Furnishing and gift shops want a desk flip clock: hinged cards show the hours and minutes side by side, and each change is a visible, audible drop. Buyers choose it to watch it work, so the moving cards must be open to view from the front, the sides and above, not shown through a window. It should look like a small piece of furniture.

The clock stands on a desk or shelf in a dry room, without a cord. Its owner fits batteries bought in any shop and sets the time by hand, without tools. Some will turn the setting control backward, lean on it, or pick the clock up by whatever is on top. None of this may break it. The hours run through the whole day, so morning and evening can read differently. The hour must change with the minute, because a clock that shows 10:00 as 9:00 for several minutes is returned as faulty.

Dry batteries follow IEC 60086.

| Target or limit | Value |
|---|---|
| Yearly volume | 50,000 |
| Width × depth × height, at rest | at most 230 × 105 × 155 mm |
| Mass with batteries, for the gift parcel | at most 700 g |
| Space for each number | at least 60 mm wide, 45 mm high |
| Hour change | within 15 s of the change from 59 to 00 |
| Timekeeping | within 2 minutes a month |
| Running time on one set of batteries | at least 5 months |
| Desk out of level | 1 degree |
| Downward push on the setting control without tipping | 5 N |
| Factory cost | at most US$12 |

---

## What the brief comes down to

The flaps weigh about a gram each, so strength is not the main problem. The hard parts are small forces and timing: flaps must topple reliably, and a drum that turns once a day must release a flap within seconds. The handling loads are 5 N on the setting knob and about 6 N when the clock is lifted by its top.

## Two open drums on one column

A case would hide the flaps. I put the movement in a narrow central column, with the hour drum on its left and the minute drum on its right. Putting the movement at one end would mean driving one drum through the other on a long pipe.

Each flap is 72 × 26 mm. A number covers two flaps, which gives a field about 51 mm high and 68 mm wide at its narrowest, beside the hinges.

## Where the battery goes

A quartz stepper with a 180 ohm coil and 46.9 ms pulses draws 1.5 V / 180 ohm × 0.0469 = 0.39 mA on average. Five months is 3,650 h. An AA zinc-carbon cell of about 1 Ah lasts at most 2,600 h. A C cell of 3 Ah, half of it usable above 1.2 V, gives 3,800 h, with almost nothing in reserve. A 6 Ah D cell on the same basis gives 7,700 h. The barrel's 34.8 mm bore takes the largest IEC 60086 R20, 34.2 mm across.

| Choice | Alternative | Why it loses |
|---|---|---|
| D cell front to rear in the column | In the base | Base 37.8 mm thick instead of 19, with the column under the movement left empty |
| | Upright, under the movement | Takes 73.5 mm of height instead of 38.4: height 175 mm |
| | Across, between the drums | Barrel and cover, 73.5 mm long with 1 mm clear at each end, move the drums 27 mm further apart: width 233 mm |
| | Across, behind the drums | The whole barrel stands in view behind the open flaps |
| 48 hour flaps, two per hour | 24 flaps | They stand upright only 0.4 degrees before release |
| Geared hour drum with a catch | Second motor | Another coil, rotor and driver against the cost aim |
| Walnut base, about 145 g | 5 mm steel plate, 458 g | Clock reaches about 910 g |

## Making a flap fall forward

A finger holds the front flap by its upper edge until the sinking hinge draws the edge clear. The flap must already lean on the finger by then. The root of the flap behind tips it over, so thickness matters. At 0.45 mm, minute flaps stand upright asin(0.53/1.78) − 3 = 14 degrees before release, and hour flaps 10 degrees. Play in the tabs takes some of this away, to an estimated 6 and 4 degrees. That still covers a desk 1 degree out of level.

## Changing the hour on time

The hour drum turns 0.25 degrees a minute, so a flap's edge sinks only 0.074 mm a minute. A finger error of 0.1 mm would shift the hour by 1.3 minutes, so a finger alone cannot meet 15 s.

The finger therefore releases the hour flap early, at about 52 past, and a sprung hook catches it. A face cam on the minute spool works the hook through a follower leaf and a pushrod. The cam dwells for 90 degrees, the last 15 minutes of the hour, so the early release may be about 7 minutes out either way.

At the hour a 45 degree back ramp lets the hook withdraw. The ramp passes at 1.47 mm a minute, so the minute drum's end play of up to 0.3 mm, from three gaps of 0.1 mm along the shaft, costs 12 s. The hour flap's 0.4 mm of side play adds up to 9 s, as the hook moves at least 1.8 times as far as the rod. Each finger's slot allows 0.8 mm of adjustment up or down, which is 27 s on the minutes. Because the back ramp slopes, turning the clock backward lifts the follower instead of jamming it. Whether fallen flaps pass back by finger and hook isn't shown; their paths must be worked out.

## Train and clutch

The rotor makes 30 rpm. Meshes of 12:48, 8:60, 8:64 and 8:60 give 1,800:1 to the minutes; 14:56 and 8:48 give a further 24:1 to the hours.

A 5 N spring clamps the centre wheel to the minute pipe. With friction of 0.2 on both faces it slips at 0.2 × 5 × (5.35 + 4.7) = 10 N mm. The drums need an estimated 5.6 N mm. The rotor's magnetic hold, estimated at 0.016 N mm, becomes 29 N mm through the train, so turning the knob slips the clutch and leaves the motor still.

Forcing the hour drum by hand loads the 8:48 mesh. At a friction of 0.3 the clutch slips only at 15 N mm, and lifting the follower over the back ramp brings that to an estimated 20 N mm at the minute pinion. The mesh therefore gets module 0.5, a 3.6 mm face and filleted roots.

## Leaning on the knob and lifting by the top

A 3 mm stainless shaft runs through both drums. If it alone carried 5 N at the knob's outer end, 90 mm from its support, it would see 450 N mm / 2.65 mm³ = 170 MPa, below about 240 MPa for soft 303.

Lifted by the ends of its bracket, the clock puts 3 N on each. The narrowest section of the 0.8 mm plate then sees about 55 MPa, or 110 MPa if one end takes it all, below DC01's least yield of 140 MPa.

## Pieces and how they are made

| Pieces | Material | Process and what it asks |
|---|---|---|
| Base | Walnut | Routed, oiled; eased edges, bolt recesses from below |
| Caps, column cover | DC01 steel, 0.6 mm | Caps drawn, cover pressed to a U; rounded corners, side holes pierced after forming, painted |
| Bracket | DC01, 0.8 mm | Progressive die, painted; reliefs at the bends |
| Housing halves, plate, spools, discs, knob, battery cover | ABS | Moulded; draft, holes along the pull. ABS also lets the end discs be cemented |
| Rotor, wheels, pipes | Acetal | Moulded; gates kept off the pivots. The rotor is moulded over its magnet |
| Flaps | PVC, 0.45 mm | Blanked from sheet; one flat outline |
| Fingers, leaves, two contacts | 301 spring stainless | Stamped; bend radius of six thicknesses |
| Cover contact | Brass, nickel plated | Blanked, heat-staked to the cover |
| Stator | M400-50A, three at 0.5 mm | Blanked; one hole off centre so none fits upside down |
| Shaft, pushrod | 303 and 304 stainless | Turned; cut from wire, ends chamfered |
| Clutch spring | 304 stainless | Coiled with closed ends |
| Circuit board | FR4 | Etched on one side |

Cell, coil, magnet, screws, nuts, washers, E-clips and feet are bought. The board is drawn bare, without its crystal and driver chip.

## Order of assembly

1. Build the clutch on the minute pipe and the laminations into the coil.
2. Load the left housing. Jig pins time the hour wheel and idler. Add the plate and the upright wheels, then close with the right half.
3. Add pushrod, leaves and column cover.
4. Set the flaps in the spools' holes, cement on the end discs and press in the knob.
5. Bolt the bottom cap to the base and screw in the movement.
6. Press on both drums, slide in the shaft and clip it.
7. Fit the top cap with bracket and fingers, then the cell and its cover. Set the fingers and run a day.

## Check against the brief

| Target | Verdict |
|---|---|
| Size | Met: 206 × 94.6 × 139.6 mm, over shaft ends, battery grip and bracket screws, within 230 × 105 × 155 mm |
| Mass | Met by estimate: about 600 g of 700 g (base 145, cell 100, flaps 125, rest 230) |
| Number field | Met: about 68 × 51 mm, against 60 × 45 mm |
| Hour change, 15 s | To be tested; play spreads it over up to 21 s, so 11 s either way with the minute finger set midway. A miss needs wider flap roots |
| Timekeeping | To be tested; a 20 ppm crystal gives 52 s a month |
| Five months | To be tested; 7,700 h by the sum above, if the motor steps down to 1.2 V |
| 1 degree out of level | To be tested |
| 5 N on the knob | Met: at the knob's outer end it tips at 5.9 N × 57 / 46.5 = 7 N |
| US$12 | Not costed; one motor, moulds without slides for the housing and stamped sheet parts serve it. To be priced at 50,000 a year before release |

Weak spots still open:
- Forcing the hour drum backward through the hour, with all play taken up, brings its small mesh to about acetal's yield, so it needs a wider face. Setting by the knob loads that mesh only lightly.
- Static cling between flaps is not in my sums; trials in dry air must decide on antistatic PVC.
- Only friction holds the battery cover shut, and nothing is sealed. If handling turns the cover, it needs a detent.
- The base bolts can be tightened only with the movement lifted out.

design.py (build123d, millimetres) builds the pieces and their assembly, and ends with product, the parts list, where each made piece names the folder of its shop programs. Its other words: bodies: what moves as one, the first standing still; joins: how the copies of a body hold; joints: a tree, each at 0 in the pose drawn; flexible: thin and springy; couples: gears, screws, belts and cables; followers: pushed along until they touch; springs: their two ends; cables: drawn only; order: each copy with the way it comes from, and how far; show: about six seconds of the product at work; limbs: a latch, tab or flap that bends as part of its piece; yearly: how many are made in a year; spec: the ratings, loads, sizes and flows of such a product; turn: leaves its place by turning. Part 1 of 2:

FILE: design.py
"""Desk flip clock: two drums of flaps on a column, driven by a quartz stepper from one D cell."""
from math import acos, asin, atan, atan2, copysign, cos, degrees, pi, radians, sin, tan

from build123d import *


# Base and column
BASE_L, BASE_W, BASE_T, BASE_EDGE = 146, 80, 19, 1.5
FOOT_D, FOOT_H, FOOT_RECESS, FOOT_SINK, FOOT_INSET = 10, 2, 11, 1, 14
FEET = [(i * (BASE_L / 2 - FOOT_INSET), j * (BASE_W / 2 - FOOT_INSET)) for i in (-1, 1) for j in (-1, 1)]
BOLTS, BOLT_HOLE, BOLT_SINK_D, BOLT_SINK = [(0, -22), (0, 16)], 4.5, 12, 11.3  # M4 screws with lock nuts from below
BASE_TOP = FOOT_H - FOOT_SINK + BASE_T
COLUMN_W, COLUMN_H, COLUMN_FRONT, CROWN_R, CORNER_R, SHEET = 26, 116.4, -36.2, 20.2, 3.8, 0.6
CAP_PLAY = 0.2  # a side, so that the painted caps slip over the painted cover, which springs onto the housing
COVER_INSET = SHEET + CAP_PLAY
PAD_D, PAD_FACE = 4.4, COLUMN_W / 2 - SHEET  # the caps are screwed down on pads of the housing, the front ones through slots in the cover
PAD_SLOT = PAD_D + 2 * CAP_PLAY
COLUMN_REAR, COVER_EDGE = 31, -19
COLUMN_TOP = BASE_TOP + COLUMN_H
CAP_H, CAP_R, CAP_SCREW_H, CAP_SCREW_Y, COVER_SCREW_Z = 10.3, 2.1, 6.4, (-26, 19), 72.4
CAP_SCREW_Z = (BASE_TOP + CAP_SCREW_H, COLUMN_TOP - CAP_SCREW_H)
SCREW_D, PILOT, CLEAR, SMALL_D, SMALL_PILOT, SMALL_CLEAR = 2.6, 2.05, 2.9, 2, 1.6, 2.2  # screws and their holes

# Bracket and fingers; outlines are the right half, as corners (x, y, radius)
BRACKET_T, BRACKET_R, SPACER_T, BRACKET_SPAN, FLANGE_X = 0.8, 0.8, 0.5, 89, 14.9
BRACKET_SCREWS = [(0, -27), (-7.8, -9), (7.8, -9)]
FINGER_X, FINGER_Y, FINGER_Z, FINGER_T = 39.4, -22.5, 119.3, 0.2
BRACKET_Z = COLUMN_TOP + SPACER_T
BEND_Y = FINGER_Y + BRACKET_T + BRACKET_R
TOP_PLATE = [(13, -18, 3), (BRACKET_SPAN / 2, -9, 2), (BRACKET_SPAN / 2, 0, 0)]  # y forward from the bend
NOSE = [(FLANGE_X, -1.5, 0.7), (FLANGE_X - 2, -1.5, 0.7), (FLANGE_X - 2, 3, 2), (7, 11, 6)]
ARM = [(BRACKET_SPAN / 2, 5, 6), (FINGER_X + 3, 19.4, 1.5), (FINGER_X - 3, 19.4, 1.5), (35, 8.5, 4), (FLANGE_X, 8.5, 3)]  # y down from the bend
SLOT_W, SLOT_ENDS = 2.2, (12.4, 17.5)  # sets the finger 0.8 up or down
FINGER = [(1.1, -14.4, 0.7), (1.8, -2.6, 0.3), (2.75, -2.6, 0.5), (2.75, 2.6, 0.5), (0.8, 2.6, 0.3), (0.8, 3, 0)]
STRIP_R, FINGER_TAB = 6, [(-90, 0.6)]  # spring strip's bend radius in thicknesses; bends as (angle, straight after it)

# Drums; in the movement's frame x points to the rear, y up and z along the shaft
AXIS_Z, PIVOT_R, PIVOT_HOLE, DISC_R, DISC_T = 80, 17, 1.35, 18.6, 1.8
MINUTE_FLAPS, HOUR_FLAPS, MINUTE_X, HOUR_X = 60, 48, 25, 23.5
MINUTE_LEAD, HOUR_LEAD = 4.5, 5.5  # degrees that each drum has yet to turn before its front flap leaves the finger
PACK = 35
PACK_SLOPE = 0.02
FLAP_W, FLAP_H, FLAP_R, TAB_W, TAB_OUT, NOTCH_W, NOTCH_H = 72, 26, 3, 1, 1.5, 2, 8.1
FLAP_T = 0.45  # thick enough for each root to tip the flap ahead onto the finger, however the tabs lie in their holes
FLAP_L = FLAP_H - TAB_W / 2
FLAP = [(FLAP_W / 2 + TAB_OUT, -TAB_W / 2, 0.45), (FLAP_W / 2 + TAB_OUT, TAB_W / 2, 0.45), (FLAP_W / 2 - NOTCH_W, TAB_W / 2, 0.2),
        (FLAP_W / 2 - NOTCH_W, NOTCH_H, 0.2), (FLAP_W / 2, NOTCH_H, 0.2), (FLAP_W / 2, FLAP_L, FLAP_R)]
HUB_D, HUB_BORE, SPIGOT_L, KEY_W, KEY_H, CEMENT_GAP = 12.6, 8.7, 3, 2, 2, 0.1
DRIVE_D, DRIVE_FLAT, DRIVE_END, DRIVE_TIGHT = 5.7, 2.45, 27.5, 0.09  # D-shaped ends of pipes and knob, pressed home in their sockets
KNOB_D, KNOB_L, KNOB_FLUTES, KNOB_X = 18, 8.5, 12, MINUTE_X + FLAP_W
KNOB_STEM = KNOB_X - DISC_T - SPIGOT_L
SHAFT_D, SHAFT_BORE, SHAFT_ENDS, SHAFT_CHAMFER = 3, 3.15, (-98, 108), 0.3
GROOVE_D, GROOVE_W, CLIP_T = 2.3, 0.65, 0.6  # DIN 6799 size 2.3
CLIP_PLAY = 0.7  # each drum is located by its own pipe; the clips stand clear and only keep the shaft in
GROOVES = (-HOUR_X - FLAP_W - CLIP_PLAY - GROOVE_W, KNOB_X + KNOB_L - 0.9)

# Housing
WALL, DRAFT, PIN_DRAFT = 1.8, 1, 0.6
LEAD_IN, POINT = 0.5, 0.3  # cones on bearings and dowel holes, and points on what enters them
DIMPLE_D, DIMPLE_H, HUB_GATE, DISC_GATE = 2.2, 0.3, (3.9, 0), (0, 8)  # the gates' stubs lie in dimples, off the running faces
SIDE = COLUMN_W / 2 - COVER_INSET - SHEET
INSIDE, THRUST = SIDE - WALL, 8.6  # inner wall and the faces of its bearings
CASE_FRONT, CASE_REAR, CASE_BOTTOM, CASE_TOP, BOX_REAR, BOX_TOP = -29.5, 28.3, -56, 52.4, 51.3, 12.3
BOSS_D, BOSS_END, RIB_R, RIB_T, SCREW_BOSS_END = 11, 21.8, 11.4, 1.4, 4
HUB_FACE, PIPE_WAIST = BOSS_END + 0.2, (THRUST + BOSS_END) / 2  # the pipes' bores are narrowest in the middle of their journals
BARREL_Y, BARREL_R, BARREL_FRONT, EAR_FRONT, EAR_H = -34, 19.2, -17, -18.6, 24.4
RING_R, RING_FRONT, RING_REAR, MOUTH_R = 22.5, 45, 51.8, 19.5
SCALLOP_R, SCALLOP_Z = BARREL_R + 0.3, AXIS_Z + BARREL_Y - BASE_TOP  # the barrel's room in the bottom cap
PILLARS, PILLAR_SINK = [(-21.5, 6), (0, 44.4), (34, -6)], 6.2  # screws that close the halves
CAP_SCREWS = [(y, z - AXIS_Z) for y in CAP_SCREW_Y for z in CAP_SCREW_Z]
SIDE_SCREWS = CAP_SCREWS + [(CAP_SCREW_Y[0], COVER_SCREW_Z - AXIS_Z)]

# Battery: IEC R20 cell at its largest
CELL_D, CELL_L, PIP_D, PIP_H = 34.2, 61.5, 9, 1.5
LID_R, LUG_R, LUG_W, GRIP_L, GRIP_H, STAKES, STAKE_D, STAKE_HEAD = 19.3, 20.5, 14, 26, 5, [(0, -11), (0, 11)], 2, (3.2, 0.6)
STAKE_HOLE = STAKE_D + 0.1  # the stakes' heads keep a reversed cell's flat end off the cover contact
CONTACT_T, CONTACT_W, CONTACT_H, TAG_Y, TAG_HOLE = 0.3, 19.2, 7, 8.6, 1.2
LID_Y = RING_REAR - 2 * WALL - LUG_R * tan(radians(DRAFT))
CELL_Y = LID_Y - CONTACT_T - CELL_L
SPRING_CONTACT_AT, RETURN_CONTACT_AT = (-18.5, -14), (43.5, -1.3)
SPRING_CONTACT_FREE, RETURN_CONTACT_FREE = 14, 5  # degrees that they are bent further than they sit: 4 N on a cell of 59.5, 8 N on one of 61.5
EAR_SLOT_W, EAR_SLOT_DEEP, EAR_FLARE = CONTACT_T + 0.06, 3, 0.8

# Hour catch: two leaves on the rear posts, with a pushrod between them
ROD_AT, ROD_D, ROD_ENDS, ROD_CHAMFER = (-4.5, 13.2), 2.4, (-19.2, 23.1), 0.4
POST_AT, POST_D, POST_END, CATCH_POST_END = (22, ROD_AT[1]), 4.8, 19.2, 20
LEAF_T, LEAF_W, LEAF_ROOT = 0.15, 2.6, 5.5
LEAF_PIPS, LEAF_PIP_D = (-3.4, 3.4), 1.2  # a pip on each side of the screw aims the leaf
LEAF_HOLES = [(0, 0, SMALL_CLEAR), *[(0, y, LEAF_PIP_D + 0.05) for y in LEAF_PIPS]]
LEAF = [(2.5, -5, 1), (2.5, 4, 1), (LEAF_W / 2, 4.8, 0.5), (LEAF_W / 2, LEAF_ROOT, 0)]
FOLLOWER_BENDS, CATCH_BENDS = [(12, 21.6), (-100, 1)], [(-2, 36.6), (92, 2.3)]  # the follower's nose is bent round the rod's end
FOLLOWER_FREE, CATCH_FREE = 2, 3  # at rest the follower presses on the cam's track, and the catch on the end of the rod's guide
CATCH_HOOK = -21  # the face that the hour flap leans on
CAM_R, CAM_W, CAM_H, TRACK_W, TRACK_H, CAM_DWELL, CAM_RAMP = 14, 2, 3, 2.2, 1.1, 90, 60  # face cam on the minute spool
FLAP_SAG = 0.5  # degrees by which a flap falls early, as its tabs lie low in their holes
TO_THE_HOUR = 180 - 360 / MINUTE_FLAPS + MINUTE_LEAD
# as flap 59 falls, the cam's back ramp stands square to the leaf and the nose is halfway down it; turned backward, it lifts the nose
BACK_EDGE, BACK_SLOPE, BACK_ARC = -6.4, 45, 20  # x of its upper edge at that moment, its slope, and the arc that it is cut from
CAM_END = degrees(atan2(ROD_AT[1] - LEAF_W / 2, BACK_EDGE)) - TO_THE_HOUR + FLAP_SAG

# Gear train: meshes as (pinion teeth, wheel teeth, module), 1800:1 to the minutes and 24:1 on to the hours
ROTOR_MESH, SECONDS_MESH, THIRD_MESH, CENTRE_MESH = (12, 48, 0.3), (8, 60, 0.3), (8, 64, 0.3), (8, 60, 0.4)
IDLER_MESH, HOUR_MESH = (14, 56, 0.4), (8, 48, 0.5)
# if the hour drum is forced either way, the hour mesh and the idler's arbor bear the load until the clutch slips
HOUR_T, HOUR_WEB, HOUR_RIM_D, IDLER_PIVOT_D, IDLER_ARBOR_D = 3.6, 2.4, 20, 2, 2.4
HOUR_SHIFT, HOUR_DEPTH, HOUR_ROOT_R = 0.4, 2.1, 0.2  # shift and tooth depth in modules, and the fillet at the roots
SHIFT, BACKLASH, WHEEL_T, ARBOR_D, PIVOT_D, PIVOT_L, PIVOT_PLAY, END_PLAY = 0.3, 0.12, 1.2, 1.8, 1.2, 2.1, 0.09, 0.1
HOUR_Z, IDLER_Z, CENTRE_Z, THIRD_Z, SECONDS_Z, INTERMEDIATE_Z = -9.5, -5.4, -2.8, 3.7, 5.4, 7.1  # left faces of the wheels
TIMING_D, HOUR_TIMING, IDLER_TIMING = 1.5, (6.4, -6.4), (7, 0)  # holes for the jig's pins, from each wheel's axis
JOURNAL_D, JOURNAL_PLAY, SEAT_D, SHOULDER_D, CLUTCH_D, CLUTCH_T = 6.1, 0.12, 7, 8.4, 13, 1.1
SPRING_D, SPRING_WIRE, SPRING_FITTED, SPRING_FREE, SHIM_T = 10, 0.6, 3.4, 10.6, 0.3  # 5 N: the clutch slips at 10 N mm, the drums take under 6
SPRING_Z = CENTRE_Z + WHEEL_T
SHIM_Z = SPRING_Z + SPRING_FITTED
PLATE_Z, PLATE_T, PLATE_POSTS, PEG_D = 1.3, 1.6, [(-23.5, 30.5), (11, 40), (19.5, 15)], 1.6
PEG_HOLE, PEG_END = PEG_D + 0.1, PLATE_Z + PLATE_T + 3.2
PLATE_SEAT_D, PLATE_TIGHT = 2.2, 0.05  # the plate is pressed on its posts, so that its bearings cannot shift
ROTOR_COLLAR, THIRD_COLLAR = 4.8, 4.5  # holes in the plate that hold the long arbors upright until the housing is closed
PLATE = [(-26.5, 26, 2), (-14, 17, 3), (3, 17, 2), (3, 9, 2), (10.5, 5, 2), (10.5, -3, 2), (17, -3, 2), (23.5, 16, 3), (14, 43, 2), (9, 43, 2), (5, 38, 3), (-26.5, 38, 3)]


def next_arbor(at, mesh, angle):
    reach = (mesh[0] + mesh[1]) * mesh[2] / 2
    return at[0] + reach * cos(radians(angle)), at[1] + reach * sin(radians(angle))


IDLER_AT, THIRD_AT = next_arbor((0, 0), IDLER_MESH, 0), next_arbor((0, 0), CENTRE_MESH, 58)
SECONDS_AT = next_arbor(THIRD_AT, THIRD_MESH, 100)
INTERMEDIATE_AT = next_arbor(SECONDS_AT, SECONDS_MESH, 150)
ROTOR_AT = next_arbor(INTERMEDIATE_AT, ROTOR_MESH, 160)

# Stepper and board
MAGNET_D, MAGNET_BORE, MAGNET_FLATS, MAGNET_H, AIR_GAP, ROTOR_HUB_D = 6, 2.2, 1.6, 4, 1, 4.6
POLE_NOTCH_R, POLE_NOTCH_AT, POLE_NOTCH_ANGLE = 1.7, 3.2, 72  # they rest the magnet 35 degrees ahead of the coil's field, so it steps forward
LAMINATIONS, LAMINATION_T = 3, 0.5  # the stator is a stack of insulated electrical steel
STATOR_T, STATOR_Z, LEG_W, LEG_GAP, LEG_TIP, YOKE_X = LAMINATIONS * LAMINATION_T, -4.8, 4.8, 2.6, -7.5, 20
LEG_Y, MAGNET_Z = (LEG_GAP + LEG_W) / 2, STATOR_Z + (STATOR_T - MAGNET_H) / 2
STATOR = [(YOKE_X + LEG_W, LEG_Y + LEG_W / 2, 2), (LEG_TIP, LEG_Y + LEG_W / 2, 0.6), (LEG_TIP, LEG_GAP / 2, 0.6), (YOKE_X, LEG_GAP / 2, 0.6)]  # one leg
STATOR_HOLES = [(-5.2, -LEG_Y), (-5.2, LEG_Y), (YOKE_X + LEG_W / 2, -2)]  # the yoke's is off centre, so no lamination fits upside down
STATOR_PEGS = [(ROTOR_AT[0] + x, ROTOR_AT[1] + y) for x, y in STATOR_HOLES]
COIL_D, COIL_L, COIL_TURNS, COIL_OHMS = 9.4, 15, 2500, 180  # 0.08 wire: 17 ampere-turns from a spent cell of 1.2 V
COIL_END = ROTOR_AT[0] + YOKE_X - 0.6, ROTOR_AT[1] + LEG_Y
BOARD_AT, BOARD_Z, BOARD_W, BOARD_L, BOARD_T, BOARD_HOLES = (19.7, 32.3), -6, 11.6, 28, 1, [(0, -11), (0, 11)]
BOARD_POSTS = [(BOARD_AT[0] + x, BOARD_AT[1] + y) for x, y in BOARD_HOLES]
WIRE_PADS = {"J1.1": (3.8, -6.2), "J1.2": (-3.8, -6.2), "J2.1": (3.8, 6.2), "J2.2": (-3.8, 6.2)}

UP = (Align.CENTER, Align.CENTER, Align.MIN)


def mirrored(half):
    return half + [(-x, y, r) for x, y, r in reversed(half)]


def outline(corners):
    """A flat shape from corners (x, y, radius)."""
    with BuildSketch() as shape:
        Polygon(*[c[:2] for c in corners], align=None)
        for x, y, r in corners:
            if r:
                fillet(vertices().sort_by_distance((x, y, 0))[0], r)
    face = shape.face()
    return face if face.normal_at().Z > 0 else -face


def turned(*profile):
    """A round solid about z from points (radius, z)."""
    with BuildPart() as solid:
        with BuildSketch(Plane.XZ):
            Polygon(*profile, align=None)
        revolve(axis=Axis.Z)
    return solid.part


def pin(d, root, tip, draft=PIN_DRAFT):
    """A post or core pin along z, d across at its tip and wider at its root."""
    return turned((0, root), (d / 2 + abs(tip - root) * tan(radians(draft)), root), (d / 2, tip), (0, tip))


def rod(d, start, end):
    return pin(d, start, end, 0)


def pointed(d, root, tip, point=POINT):
    """A pivot or peg along z with a pointed tip."""
    return turned((0, root), (d / 2, root), (d / 2, tip - copysign(point, tip - root)), (d / 2 - point, tip), (0, tip))


def funnel(d, mouth, floor):
    """A blind hole along z with a cone at its mouth."""
    return turned((0, mouth), (d / 2 + LEAD_IN, mouth), (d / 2, mouth + copysign(LEAD_IN, floor - mouth)), (d / 2, floor), (0, floor))


def dimple(at, face, d=DIMPLE_D):
    return Pos(*at) * rod(d, face - DIMPLE_H, face + DIMPLE_H)


def drive_end(start, end, socket=False):
    """The D-shaped end of a pipe, or its tight socket."""
    tight = DRIVE_TIGHT if socket else 0
    with BuildPart() as end_piece:
        with BuildSketch(Plane.XY.offset(start)):
            Circle((DRIVE_D - tight) / 2)
            split(bisect_by=Plane.YZ.offset(DRIVE_FLAT - tight / 2), keep=Keep.BOTTOM)
        extrude(amount=end - start)
        if not socket:
            chamfer(faces().sort_by_distance((0, 0, end))[0].edges(), POINT)
    return end_piece.part


def make_base():
    with BuildPart() as base:
        Box(BASE_L, BASE_W, BASE_T, align=UP)
        fillet(edges(), BASE_EDGE)
        with Locations(*FEET):
            Cylinder(FOOT_RECESS / 2, FOOT_SINK, align=UP, mode=Mode.SUBTRACT)
        with Locations(*BOLTS):
            Cylinder(BOLT_HOLE / 2, BASE_T, align=UP, mode=Mode.SUBTRACT)
            Cylinder(BOLT_SINK_D / 2, BOLT_SINK, align=UP, mode=Mode.SUBTRACT)
    return base.part


def column_plan(inset):
    """The column's section with its crowned front, inset from the caps' outside."""
    with BuildSketch() as plan:
        with Locations((0, COLUMN_FRONT + CROWN_R)):
            Circle(CROWN_R - inset)
            Rectangle(2 * CROWN_R, COLUMN_REAR - COLUMN_FRONT - CROWN_R - inset, align=(Align.CENTER, Align.MIN))
        Rectangle(COLUMN_W - 2 * inset, 2 * COLUMN_H, mode=Mode.INTERSECT)
        ends = vertices().sort_by(Axis.Y)
        fillet([v for v in ends if abs(v.X) > 1 and abs(v.Y - COLUMN_FRONT - CROWN_R) > 1], CORNER_R - inset)
    return plan.sketch


def cap_form(inset, height=CAP_H):
    with BuildPart() as form:
        extrude(column_plan(inset).moved(Pos(0, 0, inset)), height - inset, dir=(0, 0, 1))
        fillet(edges().group_by(Axis.Z)[0], CAP_R - inset)
    return form.part


def make_cap(holes, d):
    with BuildPart() as cap:
        add(cap_form(0))
        add(cap_form(SHEET), mode=Mode.SUBTRACT)
        with Locations(*holes):
            Hole(d / 2)
        with Locations(*[Pos(0, y, CAP_SCREW_H) * Rot(0, 90, 0) for y in CAP_SCREW_Y]):
            Hole(CLEAR / 2)
    return cap.part


def make_top_cap():
    return make_cap(BRACKET_SCREWS, CLEAR)


def make_bottom_cap():
    with BuildPart() as cap:
        add(make_cap(BOLTS, BOLT_HOLE))
        with Locations((0, COLUMN_REAR, SCALLOP_Z)):
            Cylinder(SCALLOP_R, 4 * CORNER_R, rotation=(90, 0, 0), mode=Mode.SUBTRACT)
    return cap.part


def make_column_cover():
    with BuildPart() as cover:
        with BuildSketch(Plane.XY.offset(CAP_R)):
            add(column_plan(COVER_INSET))
            add(column_plan(COVER_INSET + SHEET), mode=Mode.SUBTRACT)
            split(bisect_by=Plane.XZ.offset(-COVER_EDGE))
        extrude(amount=COLUMN_H - 2 * CAP_R)
        with Locations(Pos(0, CAP_SCREW_Y[0], COVER_SCREW_Z - BASE_TOP) * Rot(0, 90, 0)):
            Hole(CLEAR / 2)
        with BuildSketch(Plane.YZ):
            with Locations(*[(COVER_EDGE, z - BASE_TOP) for z in CAP_SCREW_Z]):
                SlotCenterToCenter(2 * (COVER_EDGE - CAP_SCREW_Y[0]), PAD_SLOT)
        extrude(amount=COLUMN_W, both=True, mode=Mode.SUBTRACT)
    return cover.part


def make_bracket():
    with BuildPart() as bracket:
        with BuildSketch():
            add(outline(mirrored(TOP_PLATE + [(FLANGE_X, 0, 0)] + NOSE)))
            with Locations(*[(x, BEND_Y - y) for x, y in BRACKET_SCREWS]):
                Circle(CLEAR / 2, mode=Mode.SUBTRACT)
        extrude(amount=BRACKET_T)
        with BuildSketch(Plane((0, BRACKET_R, -BRACKET_R), x_dir=(1, 0, 0), z_dir=(0, 1, 0))):
            add(outline([(FLANGE_X, 0, 0), (BRACKET_SPAN / 2, 0, 0)] + ARM))
            with Locations((FINGER_X, sum(SLOT_ENDS) / 2)):
                SlotCenterToCenter(SLOT_ENDS[1] - SLOT_ENDS[0], SLOT_W, rotation=90, mode=Mode.SUBTRACT)
        arm = extrude(amount=BRACKET_T)
        with BuildSketch(Plane((FLANGE_X, 0, 0), x_dir=(1, 0, 0), z_dir=(0, -1, 0))):
            Rectangle(BRACKET_SPAN / 2 - FLANGE_X, BRACKET_T, align=Align.MIN)
        bend = revolve(axis=Axis((0, 0, -BRACKET_R), (-1, 0, 0)), revolution_arc=90)
        mirror([arm, bend], Plane.YZ)
    return bracket.part


def tip_radius(bends):
    return min(bends[-1][1] / 2, 0.5)


def spring_strip(half, t, holes, bends):
    """A flat head with holes (x, y, d), and a tail along y that is bent at a radius of STRIP_R thicknesses."""
    width, start = 2 * half[-1][0], half[-1][1]
    with BuildPart() as strip:
        with BuildSketch():
            add(outline(mirrored(half)))
            for x, y, d in holes:
                with Locations((x, y)):
                    Circle(d / 2, mode=Mode.SUBTRACT)
        extrude(amount=t)
        with BuildLine():
            at, heading = Vector(0, start, t / 2), Vector(0, 1, 0)
            for angle, straight in bends:
                centre = at + heading.rotate(Axis.X, 90 if angle > 0 else -90) * (STRIP_R + 0.5) * t
                arc = ThreePointArc(*[centre + (at - centre).rotate(Axis.X, angle * k / 2) for k in range(3)])
                heading = heading.rotate(Axis.X, angle)
                at = Line(arc @ 1, arc @ 1 + heading * straight) @ 1
        with BuildSketch(Plane.XZ.offset(-start)):
            Rectangle(width, t, align=(Align.CENTER, Align.MIN))
        sweep()
        fillet(faces().sort_by_distance(at)[0].edges().sort_by(SortBy.LENGTH)[:2], tip_radius(bends))
    return strip.part

def contact(width, angle, reach, back, tip):
    """Outline, thickness, holes and bends of a contact: a solder tag, two ears, and a leaf whose crown stands out by reach."""
    tag, ear = TAG_Y + 1.6, CONTACT_W / 2
    half = [(1.6, -tag, 1), (1.6, -CONTACT_H, 0.4), (ear, -CONTACT_H, 0.5), (ear, 0, 0.5), (width / 2, 0, 0.4), (width / 2, 1, 0)]
    straight = (reach - CONTACT_T - (2 * STRIP_R + 1) * CONTACT_T * (1 - cos(radians(angle)))) / sin(radians(angle))
    return half, CONTACT_T, [(0, -TAG_Y, TAG_HOLE)], [(angle, straight), (-back, tip)]


SPRING_CONTACT = contact(12, 13, CELL_Y - SPRING_CONTACT_AT[0], 40, 2.5)
RETURN_CONTACT = contact(4, 16, CELL_Y + CELL_L - RETURN_CONTACT_AT[0], 28, 0.4)
FINGER_STRIP = FINGER, FINGER_T, [(0, 0, SMALL_CLEAR)], FINGER_TAB
FOLLOWER_LEAF = LEAF, LEAF_T, LEAF_HOLES, FOLLOWER_BENDS
CATCH_LEAF = LEAF, LEAF_T, LEAF_HOLES, CATCH_BENDS


def make_spring_contact():
    return spring_strip(*SPRING_CONTACT)


def make_return_contact():
    return spring_strip(*RETURN_CONTACT)


def make_finger():
    return spring_strip(*FINGER_STRIP)


def make_follower_leaf():
    return spring_strip(*FOLLOWER_LEAF)


def make_catch_leaf():
    return spring_strip(*CATCH_LEAF)


def make_flap():
    with BuildPart() as flap:
        extrude(outline(mirrored(FLAP)), FLAP_T / 2, both=True)
    return flap.part


def make_pushrod():
    with BuildPart() as pushrod:
        add(rod(ROD_D, *ROD_ENDS))
        chamfer(edges().filter_by(GeomType.CIRCLE), ROD_CHAMFER)
    return pushrod.part


def make_shaft():
    with BuildPart() as shaft:
        add(rod(SHAFT_D, *SHAFT_ENDS))
        chamfer(edges().filter_by(GeomType.CIRCLE), SHAFT_CHAMFER)
        for z in GROOVES:
            add(turned((GROOVE_D / 2, z), (SHAFT_D, z), (SHAFT_D, z + GROOVE_W), (GROOVE_D / 2, z + GROOVE_W)), mode=Mode.SUBTRACT)
    return shaft.part


def barrel_step(r, front, rear, height=None):
    """Half a length of the battery barrel, with draft on its ends; height gives it flats above and below."""
    with BuildPart() as step:
        with BuildSketch():
            with Locations(((front + rear) / 2, BARREL_Y)):
                Rectangle(rear - front, height or 3 * r)
        extrude(amount=r + 1, taper=DRAFT)
        with Locations(((front + rear) / 2, BARREL_Y, 0)):
            Cylinder(r, rear - front + 2, rotation=(0, 90, 0), mode=Mode.INTERSECT)
    return step.part


def housing_form(inset):
    """Case, barrel and rear ring of a housing half, inset from their outside."""
    front, rear, bottom, top = CASE_FRONT + inset, CASE_REAR - inset, CASE_BOTTOM + inset, CASE_TOP - inset
    box = [(rear, BARREL_Y, 0), (BOX_REAR - inset, BARREL_Y, 0), (BOX_REAR - inset, BOX_TOP - inset, 0), (rear, BOX_TOP - inset, 0)]
    with BuildPart() as form:
        extrude(outline([(front, top, 0), (front, bottom, 0), (rear, bottom, 0), *box, (rear, top, 0)]), SIDE - inset, taper=DRAFT)
        fillet(edges().group_by(Axis.Z)[-1], 1)
        add(barrel_step(BARREL_R - inset, BARREL_FRONT + inset, RING_REAR - 2 * WALL))
        add(barrel_step(RING_R - inset, RING_FRONT + inset, RING_REAR - inset))
    return form.part


def cell_lead_in():
    """The cone that guides the cell from the mouth into the barrel."""
    bore, rise = BARREL_R - WALL, MOUTH_R + 0.2 - (BARREL_R - WALL)
    return Pos(RING_FRONT, BARREL_Y) * Rot(0, 90, 0) * turned((0, -1), (bore - 1, -1), (bore + rise, rise), (0, rise))


def housing_half(post_end):
    """What both halves share, built toward +z."""
    wall = INSIDE + WALL / 2
    with BuildPart() as ear:
        add(barrel_step(BARREL_R, EAR_FRONT, BARREL_FRONT + 1, EAR_H))
        fillet([e for e in faces().sort_by(Axis.X)[0].edges() if e.center().Z > 1], 0.9)
        add(barrel_step(13.4, EAR_FRONT - 0.3, BARREL_FRONT, 6.4))
    with BuildPart() as rib:
        with BuildSketch(Plane.XY.offset(SIDE)):
            Rectangle(2 * RIB_R, RIB_T)
        extrude(amount=BOSS_END - SIDE, taper=DRAFT)
        add(turned((0, SIDE), (RIB_R - 0.1, SIDE), (BOSS_D / 2 - 1, BOSS_END), (0, BOSS_END)), mode=Mode.INTERSECT)
    with BuildPart() as half:
        add(housing_form(0))
        add(ear.part)
        add(housing_form(WALL), mode=Mode.SUBTRACT)
        # bayonet mouth with gaps for the cover's lugs
        add(barrel_step(MOUTH_R, RING_REAR - 2 * WALL, RING_REAR + 1), mode=Mode.SUBTRACT)
        add(cell_lead_in(), mode=Mode.SUBTRACT)
        with BuildPart(mode=Mode.SUBTRACT):
            add(barrel_step(RING_R - WALL, RING_REAR - 2 * WALL, RING_REAR + 1))
            split(bisect_by=Plane.XY.offset(LUG_W / 2 + 0.3), keep=Keep.BOTTOM)
        # shaft boss with four ribs, rod guide and leaf post
        add(pin(BOSS_D, wall, BOSS_END, DRAFT))
        with PolarLocations(0, 2, angular_range=180):
            add(rib.part)
        add(rod(BOSS_D - 1.5, THRUST, wall))
        add(pin(journal_d(BOSS_END) + JOURNAL_PLAY, THRUST, BOSS_END), mode=Mode.SUBTRACT)
        with Locations(ROD_AT):
            add(pin(POST_D, wall, POST_END))
            add(pin(ROD_D + 0.15, INSIDE - 1, POST_END), mode=Mode.SUBTRACT)
        with Locations(*[(POST_AT[0] + x, POST_AT[1]) for x in LEAF_PIPS]):
            add([pin(2.6, wall, post_end), rod(LEAF_PIP_D, post_end, post_end + 0.8)])
        with Locations(POST_AT):
            add(pin(POST_D, wall, post_end))
            add(pin(SMALL_PILOT - 0.15, post_end, SIDE), mode=Mode.SUBTRACT)
        # bosses for the screws of caps and cover, and the caps' pads with a lead-in
        with BuildPart():
            with Locations(*SIDE_SCREWS):
                add(pin(2 * SCREW_D, wall, SCREW_BOSS_END))
            add(housing_form(WALL / 3), mode=Mode.INTERSECT)
        with Locations(*CAP_SCREWS):
            add(pointed(PAD_D, wall, PAD_FACE, CAP_PLAY))
        with Locations(*SIDE_SCREWS):
            add(pin(PILOT - 0.1, PAD_FACE, SCREW_BOSS_END), mode=Mode.SUBTRACT)
        # shelf over the cell, and flared slots for the contacts' ears
        with BuildSketch(Plane.XY.offset(wall)):
            with Locations((BARREL_FRONT + 2, BARREL_Y + BARREL_R - 0.8)):
                Rectangle(RETURN_CONTACT_AT[0] - BARREL_FRONT - 5, 1.5, align=(Align.MIN, Align.CENTER))
        extrude(amount=-wall, taper=PIN_DRAFT)
        with Locations(*[(x + CONTACT_T / 2, y + CONTACT_H / 2, INSIDE - EAR_SLOT_DEEP) for x, y in (SPRING_CONTACT_AT, RETURN_CONTACT_AT)]):
            add(ear_block())
    return half.part


def ear_block():
    """A block with a flared slot for a contact's ear, its mouth at z = 0."""
    with BuildPart() as block:
        with BuildSketch():
            Rectangle(4, CONTACT_H + 3.6)
        extrude(amount=EAR_SLOT_DEEP + WALL / 2, taper=-PIN_DRAFT)
        Box(EAR_SLOT_W, CONTACT_H + 0.1, EAR_SLOT_DEEP, align=UP, mode=Mode.SUBTRACT)
        chamfer(faces().sort_by(Axis.Z)[0].inner_wires()[0].edges(), EAR_FLARE)
    return block.part


def add_bearings(places, side, d=PIVOT_D, face=THRUST):
    """Bosses with a cone at the mouth; the pivot's tip bears on the floor."""
    with Locations(*places):
        add(rod(d + 2.2, side * face, side * (face + SIDE - THRUST)))
        add(funnel(d + PIVOT_PLAY, side * face, side * (face + PIVOT_L)), mode=Mode.SUBTRACT)


def make_left_housing():
    wall = -INSIDE - WALL / 2
    with BuildPart() as half:
        add(housing_half(CATCH_POST_END))
        with BuildPart():  # a filled quarter of the bayonet groove stops the cover both ways
            with Locations((RING_REAR, BARREL_Y - LUG_W / 2, LUG_W / 2 + 0.3)):
                Box(RING_R, RING_R, RING_R, align=(Align.MAX, Align.MAX, Align.MIN))
            add(barrel_step(RING_R - WALL / 2, RING_FRONT + WALL / 2, RING_REAR - WALL / 2), mode=Mode.INTERSECT)
            add(barrel_step(MOUTH_R, RING_FRONT - 1, RING_REAR + 1), mode=Mode.SUBTRACT)
        mirror(about=Plane.XY, mode=Mode.REPLACE)
        # bearings, timing holes, pillars, and posts for plate, stator and board
        add_bearings([ROTOR_AT], -1)
        add_bearings([THIRD_AT], -1, face=INSIDE)  # these two stand outside the wall, clear of the hour wheel's rim
        add_bearings([IDLER_AT], -1, IDLER_PIVOT_D, INSIDE)
        with Locations(HOUR_TIMING, Vector(IDLER_AT) + IDLER_TIMING):
            add(rod(TIMING_D, -SIDE, -INSIDE), mode=Mode.SUBTRACT)
        with Locations(*PILLARS):
            add(pin(2 * SCREW_D, wall, 0))
            add(pin(PILOT - 0.1, 0, -INSIDE), mode=Mode.SUBTRACT)
        with Locations(*PLATE_POSTS):
            add(pin(3.2, wall, PLATE_Z))
            add([pointed(PLATE_SEAT_D, PLATE_Z, PLATE_Z + PLATE_T), pointed(PEG_D, PLATE_Z, PEG_END)])
        with Locations(*STATOR_PEGS):
            add(pin(3.2, wall, STATOR_Z))
            add(pointed(PEG_D, STATOR_Z, STATOR_Z + STATOR_T + 1.6))
        with Locations(*BOARD_POSTS):
            add(pin(4.2, wall, BOARD_Z))
            add(pin(SMALL_PILOT - 0.1, BOARD_Z, BOARD_Z - 4.6), mode=Mode.SUBTRACT)
    return half.part


def make_right_housing():
    wall = INSIDE + WALL / 2
    with BuildPart() as half:
        add(housing_half(POST_END))
        # bearings, sunk pillars, and posts that hold the plate down and dowel the halves
        add_bearings([THIRD_AT, SECONDS_AT, INTERMEDIATE_AT, ROTOR_AT], 1)
        with Locations(*PILLARS):
            add(pin(PILLAR_SINK + 2.8, wall, 0))
            add(pin(PILLAR_SINK, SIDE, WALL), mode=Mode.SUBTRACT)
            add(rod(CLEAR, 0, WALL), mode=Mode.SUBTRACT)
        with Locations(*PLATE_POSTS):
            add(pin(3.8, wall, PLATE_Z + PLATE_T))
            add(funnel(PEG_HOLE, PLATE_Z + PLATE_T, PEG_END + 0.5), mode=Mode.SUBTRACT)
    return half.part


def make_middle_plate():
    with BuildPart() as plate:
        with BuildSketch(Plane.XY.offset(PLATE_Z)):
            add(outline(PLATE))
            for places, d in ((PLATE_POSTS, PLATE_SEAT_D - PLATE_TIGHT), ([IDLER_AT, SECONDS_AT, INTERMEDIATE_AT], PIVOT_D + PIVOT_PLAY),
                              ([ROTOR_AT], ROTOR_COLLAR), ([THIRD_AT], THIRD_COLLAR)):
                with Locations(*places):
                    Circle(d / 2, mode=Mode.SUBTRACT)
        extrude(amount=PLATE_T)
        with Locations(*STATOR_PEGS):  # spigots that hold the stator down
            add(pin(3.6, PLATE_Z, STATOR_Z + STATOR_T))
            add(rod(PEG_HOLE + 0.1, STATOR_Z, STATOR_Z + STATOR_T + 3), mode=Mode.SUBTRACT)
    return plate.part


def make_battery_cover(staked=True):
    with BuildPart() as cover:
        with BuildSketch():
            Circle(LUG_R)
            Rectangle(2 * LUG_R, LUG_W, mode=Mode.INTERSECT)
            Circle(LID_R)
        extrude(amount=WALL)
        add(turned((LID_R - WALL, WALL), (LID_R, WALL), (LID_R, 2 * WALL + 0.4), (LID_R - WALL, 2 * WALL + 0.4)))
        with BuildSketch(Plane.XY.offset(WALL)):
            SlotOverall(GRIP_L, 2)
        extrude(amount=GRIP_H, taper=DRAFT)
        d, h = STAKE_HEAD if staked else (STAKE_D, STAKE_HEAD[1] * (STAKE_HEAD[0] / STAKE_D) ** 2)
        with Locations(*STAKES):
            add(rod(STAKE_D, 0, -CONTACT_T))
            add(rod(d, -CONTACT_T, -CONTACT_T - h))
    return cover.part


def make_cover_contact():
    with BuildPart() as disc:
        Cylinder(LID_R, CONTACT_T, align=UP)
        with Locations(*STAKES):
            Hole(STAKE_HOLE / 2)
    return disc.part


def teeth(mesh, wheel, start, end, phase=0):
    """The pinion (wheel = 0) or wheel (1) of a mesh: 20 degree involute teeth, shifted in the pinion's favour."""
    n, m = mesh[wheel], mesh[2]
    addendum = 1 if n > 8 else 0.85
    shift, dedendum, root_r = (HOUR_SHIFT, HOUR_DEPTH - addendum, HOUR_ROOT_R) if mesh == HOUR_MESH else (SHIFT, 1.35, 0)
    shift, pitch, pressure = -shift if wheel else shift, n * m / 2, radians(20)
    base, root, tip = pitch * cos(pressure), pitch + (shift - dedendum) * m, pitch + (shift + addendum) * m

    def flank(r, side):
        a = acos(min(1, base / r))
        half = (pi / 2 + 2 * shift * tan(pressure) - BACKLASH) / n + tan(pressure) - pressure - tan(a) + a
        return r * cos(half), side * r * sin(half)

    low = base if base > root + root_r else root
    with BuildSketch() as tooth:
        with BuildLine():
            for side in (-1, 1):
                ThreePointArc(*[flank(r, side) for r in (low, (2 * low + tip) / 3, tip)])
            Polyline(flank(low, -1), (0, 0), flank(low, 1))
            Line(flank(tip, -1), flank(tip, 1))
        make_face()
    with BuildPart() as gear:
        with BuildSketch(Plane.XY.offset(start)):
            Circle(root)
            with PolarLocations(0, n, phase):
                add(tooth.sketch)
            if root_r:
                fillet(vertices().group_by(SortBy.DISTANCE)[0], root_r)
        extrude(amount=end - start)
    return gear.part


def in_mesh(angle, at, count, other_at, other_count):
    """The angle at which a gear at other_at meshes with one that stands at this angle."""
    line = degrees(atan2(other_at[1] - at[1], other_at[0] - at[0]))
    return line + 180 + (180 - (angle - line) * count) / other_count


IDLER_TURN = in_mesh(0, (0, 0), HOUR_MESH[1], IDLER_AT, HOUR_MESH[0])
THIRD_TURN = in_mesh(0, (0, 0), CENTRE_MESH[1], THIRD_AT, CENTRE_MESH[0])
SECONDS_TURN = in_mesh(THIRD_TURN, THIRD_AT, THIRD_MESH[1], SECONDS_AT, THIRD_MESH[0])
INTERMEDIATE_TURN = in_mesh(SECONDS_TURN, SECONDS_AT, SECONDS_MESH[1], INTERMEDIATE_AT, SECONDS_MESH[0])
ROTOR_TURN = in_mesh(INTERMEDIATE_TURN, INTERMEDIATE_AT, ROTOR_MESH[1], ROTOR_AT, ROTOR_MESH[0])


def train_wheel(pinion, pinion_z, wheel, wheel_z, left, right, left_pivot=PIVOT_D, arbor=ARBOR_D):
    """A wheel with the pinion on its left, on an arbor that runs between bearing faces at left and right."""
    left, right = left + END_PLAY, right - END_PLAY
    with BuildPart() as gear:
        add(teeth(wheel, 1, wheel_z, wheel_z + WHEEL_T))
        add(dimple(HUB_GATE, wheel_z + WHEEL_T), mode=Mode.SUBTRACT)
        add(teeth(pinion, 0, max(pinion_z, left), wheel_z))
        add(pin(arbor, wheel_z + WHEEL_T, right))
        if pinion_z > left:
            add(pin(arbor, pinion_z, left))
        add([pointed(left_pivot, left, left - PIVOT_L), pointed(PIVOT_D, right, right + PIVOT_L)])
    return gear.part


def make_idler():
    with BuildPart() as idler:
        add(train_wheel(HOUR_MESH, -INSIDE, IDLER_MESH, IDLER_Z, -INSIDE, PLATE_Z, IDLER_PIVOT_D, IDLER_ARBOR_D))
        with Locations(Rot(0, 0, -IDLER_TURN) * Pos(*IDLER_TIMING)):
            Hole(TIMING_D / 2)
    return idler.part


def make_third_wheel():
    return train_wheel(CENTRE_MESH, CENTRE_Z - 0.4, THIRD_MESH, THIRD_Z, -INSIDE, THRUST)


def make_seconds_wheel():
    return train_wheel(THIRD_MESH, PLATE_Z, SECONDS_MESH, SECONDS_Z, PLATE_Z + PLATE_T, THRUST)


def make_intermediate_wheel():
    return train_wheel(SECONDS_MESH, PLATE_Z, ROTOR_MESH, INTERMEDIATE_Z, PLATE_Z + PLATE_T, THRUST)


def make_rotor():
    """Moulded through the magnet's flatted bore and over both its faces."""
    end, pinion = THRUST - 2 * END_PLAY, PLATE_Z - 0.4
    with BuildPart() as rotor:
        add(teeth(ROTOR_MESH, 0, pinion, end))
        add(pin(ROTOR_HUB_D, MAGNET_Z + MAGNET_H, pinion, DRAFT))
        add(rod(ROTOR_HUB_D, MAGNET_Z - 1, MAGNET_Z + MAGNET_H))
        add(make_magnet(), mode=Mode.SUBTRACT)
        add(pin(ARBOR_D, MAGNET_Z - 1, -end))
        add([pointed(PIVOT_D, side * end, side * (THRUST - END_PLAY + PIVOT_L)) for side in (-1, 1)])
    return rotor.part


def make_centre_wheel():
    with BuildPart() as wheel:
        add(teeth(CENTRE_MESH, 1, CENTRE_Z, CENTRE_Z + WHEEL_T))
        Hole((SHOULDER_D + PIVOT_PLAY) / 2)
    return wheel.part


def journal_d(z):
    return JOURNAL_D - 2 * (z - THRUST) * tan(radians(PIN_DRAFT))


def add_pipe(root, bore_root):
    """The tapered journal that runs in a boss, its D-shaped end, and the bore for the shaft."""
    add(pin(journal_d(BOSS_END), root, BOSS_END))
    add(drive_end(BOSS_END, DRIVE_END))
    add([pin(SHAFT_BORE, mouth, PIPE_WAIST) for mouth in (bore_root, DRIVE_END)], mode=Mode.SUBTRACT)


def make_hour_wheel():
    face = -HOUR_Z - HOUR_T
    with BuildPart() as wheel:
        add(teeth(HOUR_MESH, 1, face, -HOUR_Z))
        add(pin(HOUR_RIM_D, -HOUR_Z, face + HOUR_WEB, DRAFT), mode=Mode.SUBTRACT)
        add(dimple(DISC_GATE, face), mode=Mode.SUBTRACT)
        with Locations((HOUR_TIMING[0], -HOUR_TIMING[1])):
            Hole(TIMING_D / 2)
        add(rod(BOSS_D - 2, face, THRUST - END_PLAY))
        add_pipe(face, face)
    return wheel.part

def make_minute_pipe():
    """The push-on washer presses the shim down on the shoulder; the end of its seat takes the thrust against the boss."""
    face, flange = HOUR_Z + HOUR_T + END_PLAY, CENTRE_Z - CLUTCH_T
    with BuildPart() as pipe:
        add(teeth(IDLER_MESH, 0, face, flange, in_mesh(IDLER_TURN, IDLER_AT, IDLER_MESH[1], (0, 0), IDLER_MESH[0])))
        add(rod(CLUTCH_D, flange, CENTRE_Z))
        add(pin(SHOULDER_D - 0.1, CENTRE_Z, SHIM_Z))
        add(pin(SEAT_D - 0.1, SHIM_Z, THRUST - END_PLAY))
        add_pipe(THRUST - END_PLAY, face)
    return pipe.part


def make_stator():
    """One lamination."""
    with BuildPart() as stator:
        with BuildSketch():
            add(outline(STATOR + [(x, -y, r) for x, y, r in reversed(STATOR)]))
            Circle(MAGNET_D / 2 + AIR_GAP, mode=Mode.SUBTRACT)
            with PolarLocations(POLE_NOTCH_AT, 2, POLE_NOTCH_ANGLE):
                Circle(POLE_NOTCH_R, mode=Mode.SUBTRACT)
        extrude(amount=LAMINATION_T)
        with Locations(*STATOR_HOLES):
            Hole(PEG_HOLE / 2)
    return stator.part


def make_board():
    with BuildPart() as board:
        Box(BOARD_W, BOARD_L, BOARD_T, align=UP)
        with Locations(*BOARD_HOLES):
            Hole(SMALL_CLEAR / 2)
    return board.part


def flap_disc(z, count, phase):
    with BuildPart() as disc:
        with BuildSketch(Plane.XY.offset(z)):
            Circle(DISC_R)
            with PolarLocations(PIVOT_R, count, phase):
                Circle(PIVOT_HOLE / 2, mode=Mode.SUBTRACT)
        extrude(amount=DISC_T)
    return disc.part


def spool(z, count, phase):
    """The inner disc and the hub, with a socket for the pipe and a notch for the end disc's key."""
    end = z + FLAP_W - DISC_T
    with BuildPart() as body:
        add(flap_disc(z, count, phase))
        add(pin(HUB_D - 1.2, z + DISC_T, end))
        add(rod(BOSS_D - 0.4, HUB_FACE, z + DISC_T))
        add(dimple(HUB_GATE, HUB_FACE, 2 * DIMPLE_D), mode=Mode.SUBTRACT)
        add(rod(HUB_BORE, end - SPIGOT_L, end), mode=Mode.SUBTRACT)
        add(pin(HUB_BORE - 1.35, end - SPIGOT_L, DRIVE_END + WALL), mode=Mode.SUBTRACT)
        add(drive_end(BOSS_END, DRIVE_END, socket=True), mode=Mode.SUBTRACT)
        add(rod(SHAFT_BORE + 0.1, z, DRIVE_END + WALL), mode=Mode.SUBTRACT)
        with Locations((0, 0, end)):
            Box(HUB_D, KEY_W, 2 * KEY_H, align=(Align.MAX, Align.CENTER, Align.CENTER), mode=Mode.SUBTRACT)
    return body.part


def make_hour_spool():
    return spool(HOUR_X, HOUR_FLAPS, HOUR_LEAD)


def make_minute_spool():
    """Its face carries the follower's track, and on that the cam: a long ramp, a dwell and a steep back ramp."""
    chord = CAM_R * sin(radians(CAM_RAMP / 2))
    slope = degrees(atan(CAM_H / 2 / chord))
    with BuildPart() as body:
        with BuildSketch(Plane.XZ.rotated((0, 0, CAM_END - BACK_ARC))):
            with Locations((CAM_R, MINUTE_X - CAM_H)):
                Trapezoid(CAM_W, CAM_H, 90 - 2 * DRAFT, rotation=180, align=(Align.CENTER, Align.MAX))
        revolve(axis=Axis.Z, revolution_arc=BACK_ARC + CAM_DWELL + CAM_RAMP)
        split(bisect_by=Plane(Rot(0, 0, CAM_END + CAM_DWELL + CAM_RAMP / 2) * Pos(CAM_R, -chord, MINUTE_X - CAM_H) * Rot(slope, 0, 0)))
        with Locations(Rot(0, 0, FLAP_SAG - TO_THE_HOUR) * Pos(BACK_EDGE, ROD_AT[1], MINUTE_X - CAM_H) * Rot(0, -BACK_SLOPE, 0)):
            Box(4 * CAM_H, 4 * CAM_W, 2 * CAM_H, align=(Align.CENTER, Align.CENTER, Align.MAX), mode=Mode.SUBTRACT)
        add(Pos(0, 0, MINUTE_X - TRACK_H) * ring(2 * CAM_R + TRACK_W, 2 * CAM_R - TRACK_W, TRACK_H))
        add(spool(MINUTE_X, MINUTE_FLAPS, -MINUTE_LEAD))
    return body.part


def end_disc(z, count, phase, bore):
    end = z + FLAP_W - DISC_T
    with BuildPart() as disc:
        add(flap_disc(end, count, phase))
        add(dimple(DISC_GATE, end + DISC_T), mode=Mode.SUBTRACT)
        add(rod(HUB_BORE - CEMENT_GAP, end - SPIGOT_L, end))
        with Locations((0, 0, end)):
            Box(HUB_D / 2 - 0.7, KEY_W - CEMENT_GAP, KEY_H - 0.2, align=(Align.MAX, Align.CENTER, Align.MAX))
        add(bore, mode=Mode.SUBTRACT)
    return disc.part


def make_hour_disc():
    return end_disc(HOUR_X, HOUR_FLAPS, HOUR_LEAD, pin(SHAFT_BORE, HOUR_X + FLAP_W, HOUR_X + FLAP_W - DISC_T - SPIGOT_L))


def make_minute_disc():
    return end_disc(MINUTE_X, MINUTE_FLAPS, -MINUTE_LEAD, drive_end(KNOB_X, KNOB_STEM, socket=True))


def make_knob():
    with BuildPart() as knob:
        add(pin(KNOB_D - 0.3, KNOB_X, KNOB_X + KNOB_L, DRAFT))
        with PolarLocations(KNOB_D / 2 + 1.4, KNOB_FLUTES):
            add(pin(4, KNOB_X + KNOB_L, KNOB_X, DRAFT), mode=Mode.SUBTRACT)
        add(pin(KNOB_D - 4.4, KNOB_X + KNOB_L, KNOB_X + WALL, DRAFT), mode=Mode.SUBTRACT)
        add(pin(DRIVE_D, KNOB_X, GROOVES[1] - CLIP_PLAY))
        add(drive_end(KNOB_X, KNOB_STEM))
        add([pin(SHAFT_BORE, GROOVES[1], KNOB_STEM + 2), rod(SHAFT_BORE, KNOB_STEM, KNOB_STEM + 2)], mode=Mode.SUBTRACT)
    return knob.part


def make_clutch_spring():
    return ring(SPRING_D, SPRING_D - 2 * SPRING_WIRE, SPRING_FITTED)


# Bought parts
def ring(outside, bore, height):
    return turned((bore / 2, 0), (outside / 2, 0), (outside / 2, height), (bore / 2, height))


def make_screw(d, length, head_d, head_h, flange_d=0, key=0):
    """A domed head with a cross recess, or with a socket for a hexagon key."""
    with BuildPart() as screw:
        Cylinder(head_d / 2, head_h, align=UP)
        fillet(edges().sort_by(Axis.Z)[-1], head_h * 0.6)
        if flange_d:
            Cylinder(flange_d / 2, 0.4, align=UP)
        add(turned((0, 0), (d / 2, 0), (d / 2, 0.15 * d - length), (0.35 * d, -length), (0, -length)))
        with BuildSketch(Plane.XY.offset(head_h)):
            if key:
                RegularPolygon(key / 2, 6, major_radius=False)
            else:
                with PolarLocations(0, 2, angular_range=180):
                    Rectangle(head_d * 0.55, head_d * 0.14)
        extrude(amount=-0.6 * head_h, mode=Mode.SUBTRACT)
    return screw.part


def make_nut(d, flats, height, collar=0):
    with BuildPart() as nut:
        with BuildSketch():
            RegularPolygon(flats / 2, 6, major_radius=False)
            Circle(d / 2, mode=Mode.SUBTRACT)
        extrude(amount=height)
        if collar:
            add(ring(flats - 0.6, d, height + collar))
    return nut.part


def make_e_clip():
    with BuildPart() as clip:
        add(ring(6, GROOVE_D, CLIP_T))
        Box(6, 1.94, 2, align=(Align.MIN, Align.CENTER, Align.CENTER), mode=Mode.SUBTRACT)
    return clip.part


def make_push_on_washer():
    bore = SEAT_D / 2 - 0.1
    return turned((7.5, 0), (7.5, 0.25), (5.6, 0.25), (bore, 1.2), (bore, 0.9), (5.5, 0))


def make_magnet():
    with BuildPart() as magnet:
        with BuildSketch(Plane.XY.offset(MAGNET_Z)):
            Circle(MAGNET_BORE / 2)
            Rectangle(MAGNET_FLATS, MAGNET_BORE, mode=Mode.INTERSECT)
        bore = extrude(amount=MAGNET_H, mode=Mode.PRIVATE)
        add(rod(MAGNET_D, MAGNET_Z, MAGNET_Z + MAGNET_H))
        add(bore, mode=Mode.SUBTRACT)
    return magnet.part


def make_cell():
    r, shoulder = CELL_D / 2, CELL_L - PIP_H
    return turned((0, 0), (r - 1, 0), (r, 1), (r, shoulder - 1), (r - 1, shoulder), (PIP_D / 2, shoulder), (PIP_D / 2, CELL_L), (0, CELL_L))


def make_coil():
    with BuildPart() as coil:
        add(rod(COIL_D - 0.2, 0, COIL_L))
        add([rod(COIL_D, 0, 0.8), rod(COIL_D, COIL_L - 0.8, COIL_L)])
        Box(STATOR_T + CEMENT_GAP, LEG_W + 2 * CEMENT_GAP, COIL_L, align=UP, mode=Mode.SUBTRACT)
    return coil.part


def flap_limit(count):
    """How far a flap swings to either side of the drum's radius until it lies on its neighbour's root."""
    pitch = 360 / count
    room = FLAP_T + TAB_W / 2 * sin(radians(pitch)) + 0.03
    return 90 + pitch / 2 - degrees(asin(room / (2 * PIVOT_R * sin(radians(pitch / 2)))))


def flap_lean(hinge, count, pack=PACK):
    """The way a flap points when its hinge stands at this angle; both count from the front upward."""
    hinge, limit = hinge % 360, flap_limit(count)
    if hinge < pack:
        return degrees(acos((-FINGER_Y - FLAP_T / 2 - PACK_SLOPE * hinge - PIVOT_R * cos(radians(hinge))) / FLAP_L))
    return min(hinge + limit, 270) if hinge < 270 else max(hinge - limit, 270)


def flap_hinges(count, lead, x):
    angles = [lead + 360 * k / count for k in range(count)]
    return [(a, (x, -PIVOT_R * cos(radians(a)), AXIS_Z + PIVOT_R * sin(radians(a)))) for a in angles]


MINUTE_HINGES = flap_hinges(MINUTE_FLAPS, MINUTE_LEAD, MINUTE_X + FLAP_W / 2)
HOUR_HINGES = flap_hinges(HOUR_FLAPS, HOUR_LEAD, -HOUR_X - FLAP_W / 2)

if __name__ == "__main__":
    movement = Location(Plane((0, 0, AXIS_Z), x_dir=(0, 1, 0), z_dir=(1, 0, 0)))
    leftward, barrel = movement * Rot(180, 0, 0), Pos(0, 0, AXIS_Z + BARREL_Y) * Rot(-90, 0, 0)
    flap, finger, stator, clip, foot = make_flap(), make_finger(), make_stator(), make_e_clip(), rod(FOOT_D, -FOOT_H, 0)
    screw, short_screw, small_screw = make_screw(SCREW_D, 8, 4.4, 1.7, 5.5), make_screw(SCREW_D, 4, 4.6, 1.9, 6), make_screw(SMALL_D, 5, 3.5, 1.3)
    bolt, bolt_washer, bolt_nut, spacer = make_screw(4, 16, 7.6, 2.2, key=2.5), ring(9, 4.3, 0.8), make_nut(4, 7, 3.2, 1.8), ring(7, 3.2, SPACER_T)
    finger_screw, finger_nut, bracket_nut = make_screw(SMALL_D, 3, 3.5, 1.3), make_nut(SMALL_D, 4, 1.6), make_nut(SCREW_D, 5, 2)
    bolt_z = BASE_TOP - BASE_T + BOLT_SINK - 0.8
    fingers = [Pos(x, FINGER_Y, FINGER_Z) * Rot(90, 0, 0) for x in (-FINGER_X, FINGER_X)]
    catch_post, follower_post = leftward * Pos(POST_AT[0], -POST_AT[1], CATCH_POST_END), movement * Pos(*POST_AT, POST_END)

    def side_screws(places, x):
        return [side * Pos(y, sign * z, x) for side, sign in ((leftward, -1), (movement, 1)) for y, z in places]

    assembly = Compound(children=[
        Pos(0, 0, BASE_TOP - BASE_T) * make_base(),  # Base-1
        *[Pos(*at, FOOT_H) * foot for at in FEET],  # Foot
        *[Pos(*at, bolt_z) * bolt_washer for at in BOLTS],  # Base washer
        *[Pos(*at, BASE_TOP + SHEET) * bolt for at in BOLTS],  # Base screw
        *[Pos(*at, bolt_z) * Rot(180, 0, 0) * bolt_nut for at in BOLTS],  # Base nut
        Pos(0, 0, BASE_TOP) * make_bottom_cap(),  # Bottom cap-1
        Pos(0, 0, COLUMN_TOP) * Rot(0, 180, 0) * make_top_cap(),  # Top cap-1
        Pos(0, 0, BASE_TOP) * make_column_cover(),  # Column cover-1
        *[place * screw for place in side_screws(CAP_SCREWS, COLUMN_W / 2)],  # Screw
        *[place * screw for place in side_screws(SIDE_SCREWS[4:], SIDE + SHEET)],  # Screw
        *[movement * Pos(*at, WALL) * screw for at in PILLARS],  # Screw
        *[Pos(*at, COLUMN_TOP) * spacer for at in BRACKET_SCREWS],  # Spacer
        Pos(0, BEND_Y, BRACKET_Z) * Rot(0, 0, 180) * make_bracket(),  # Bracket-1
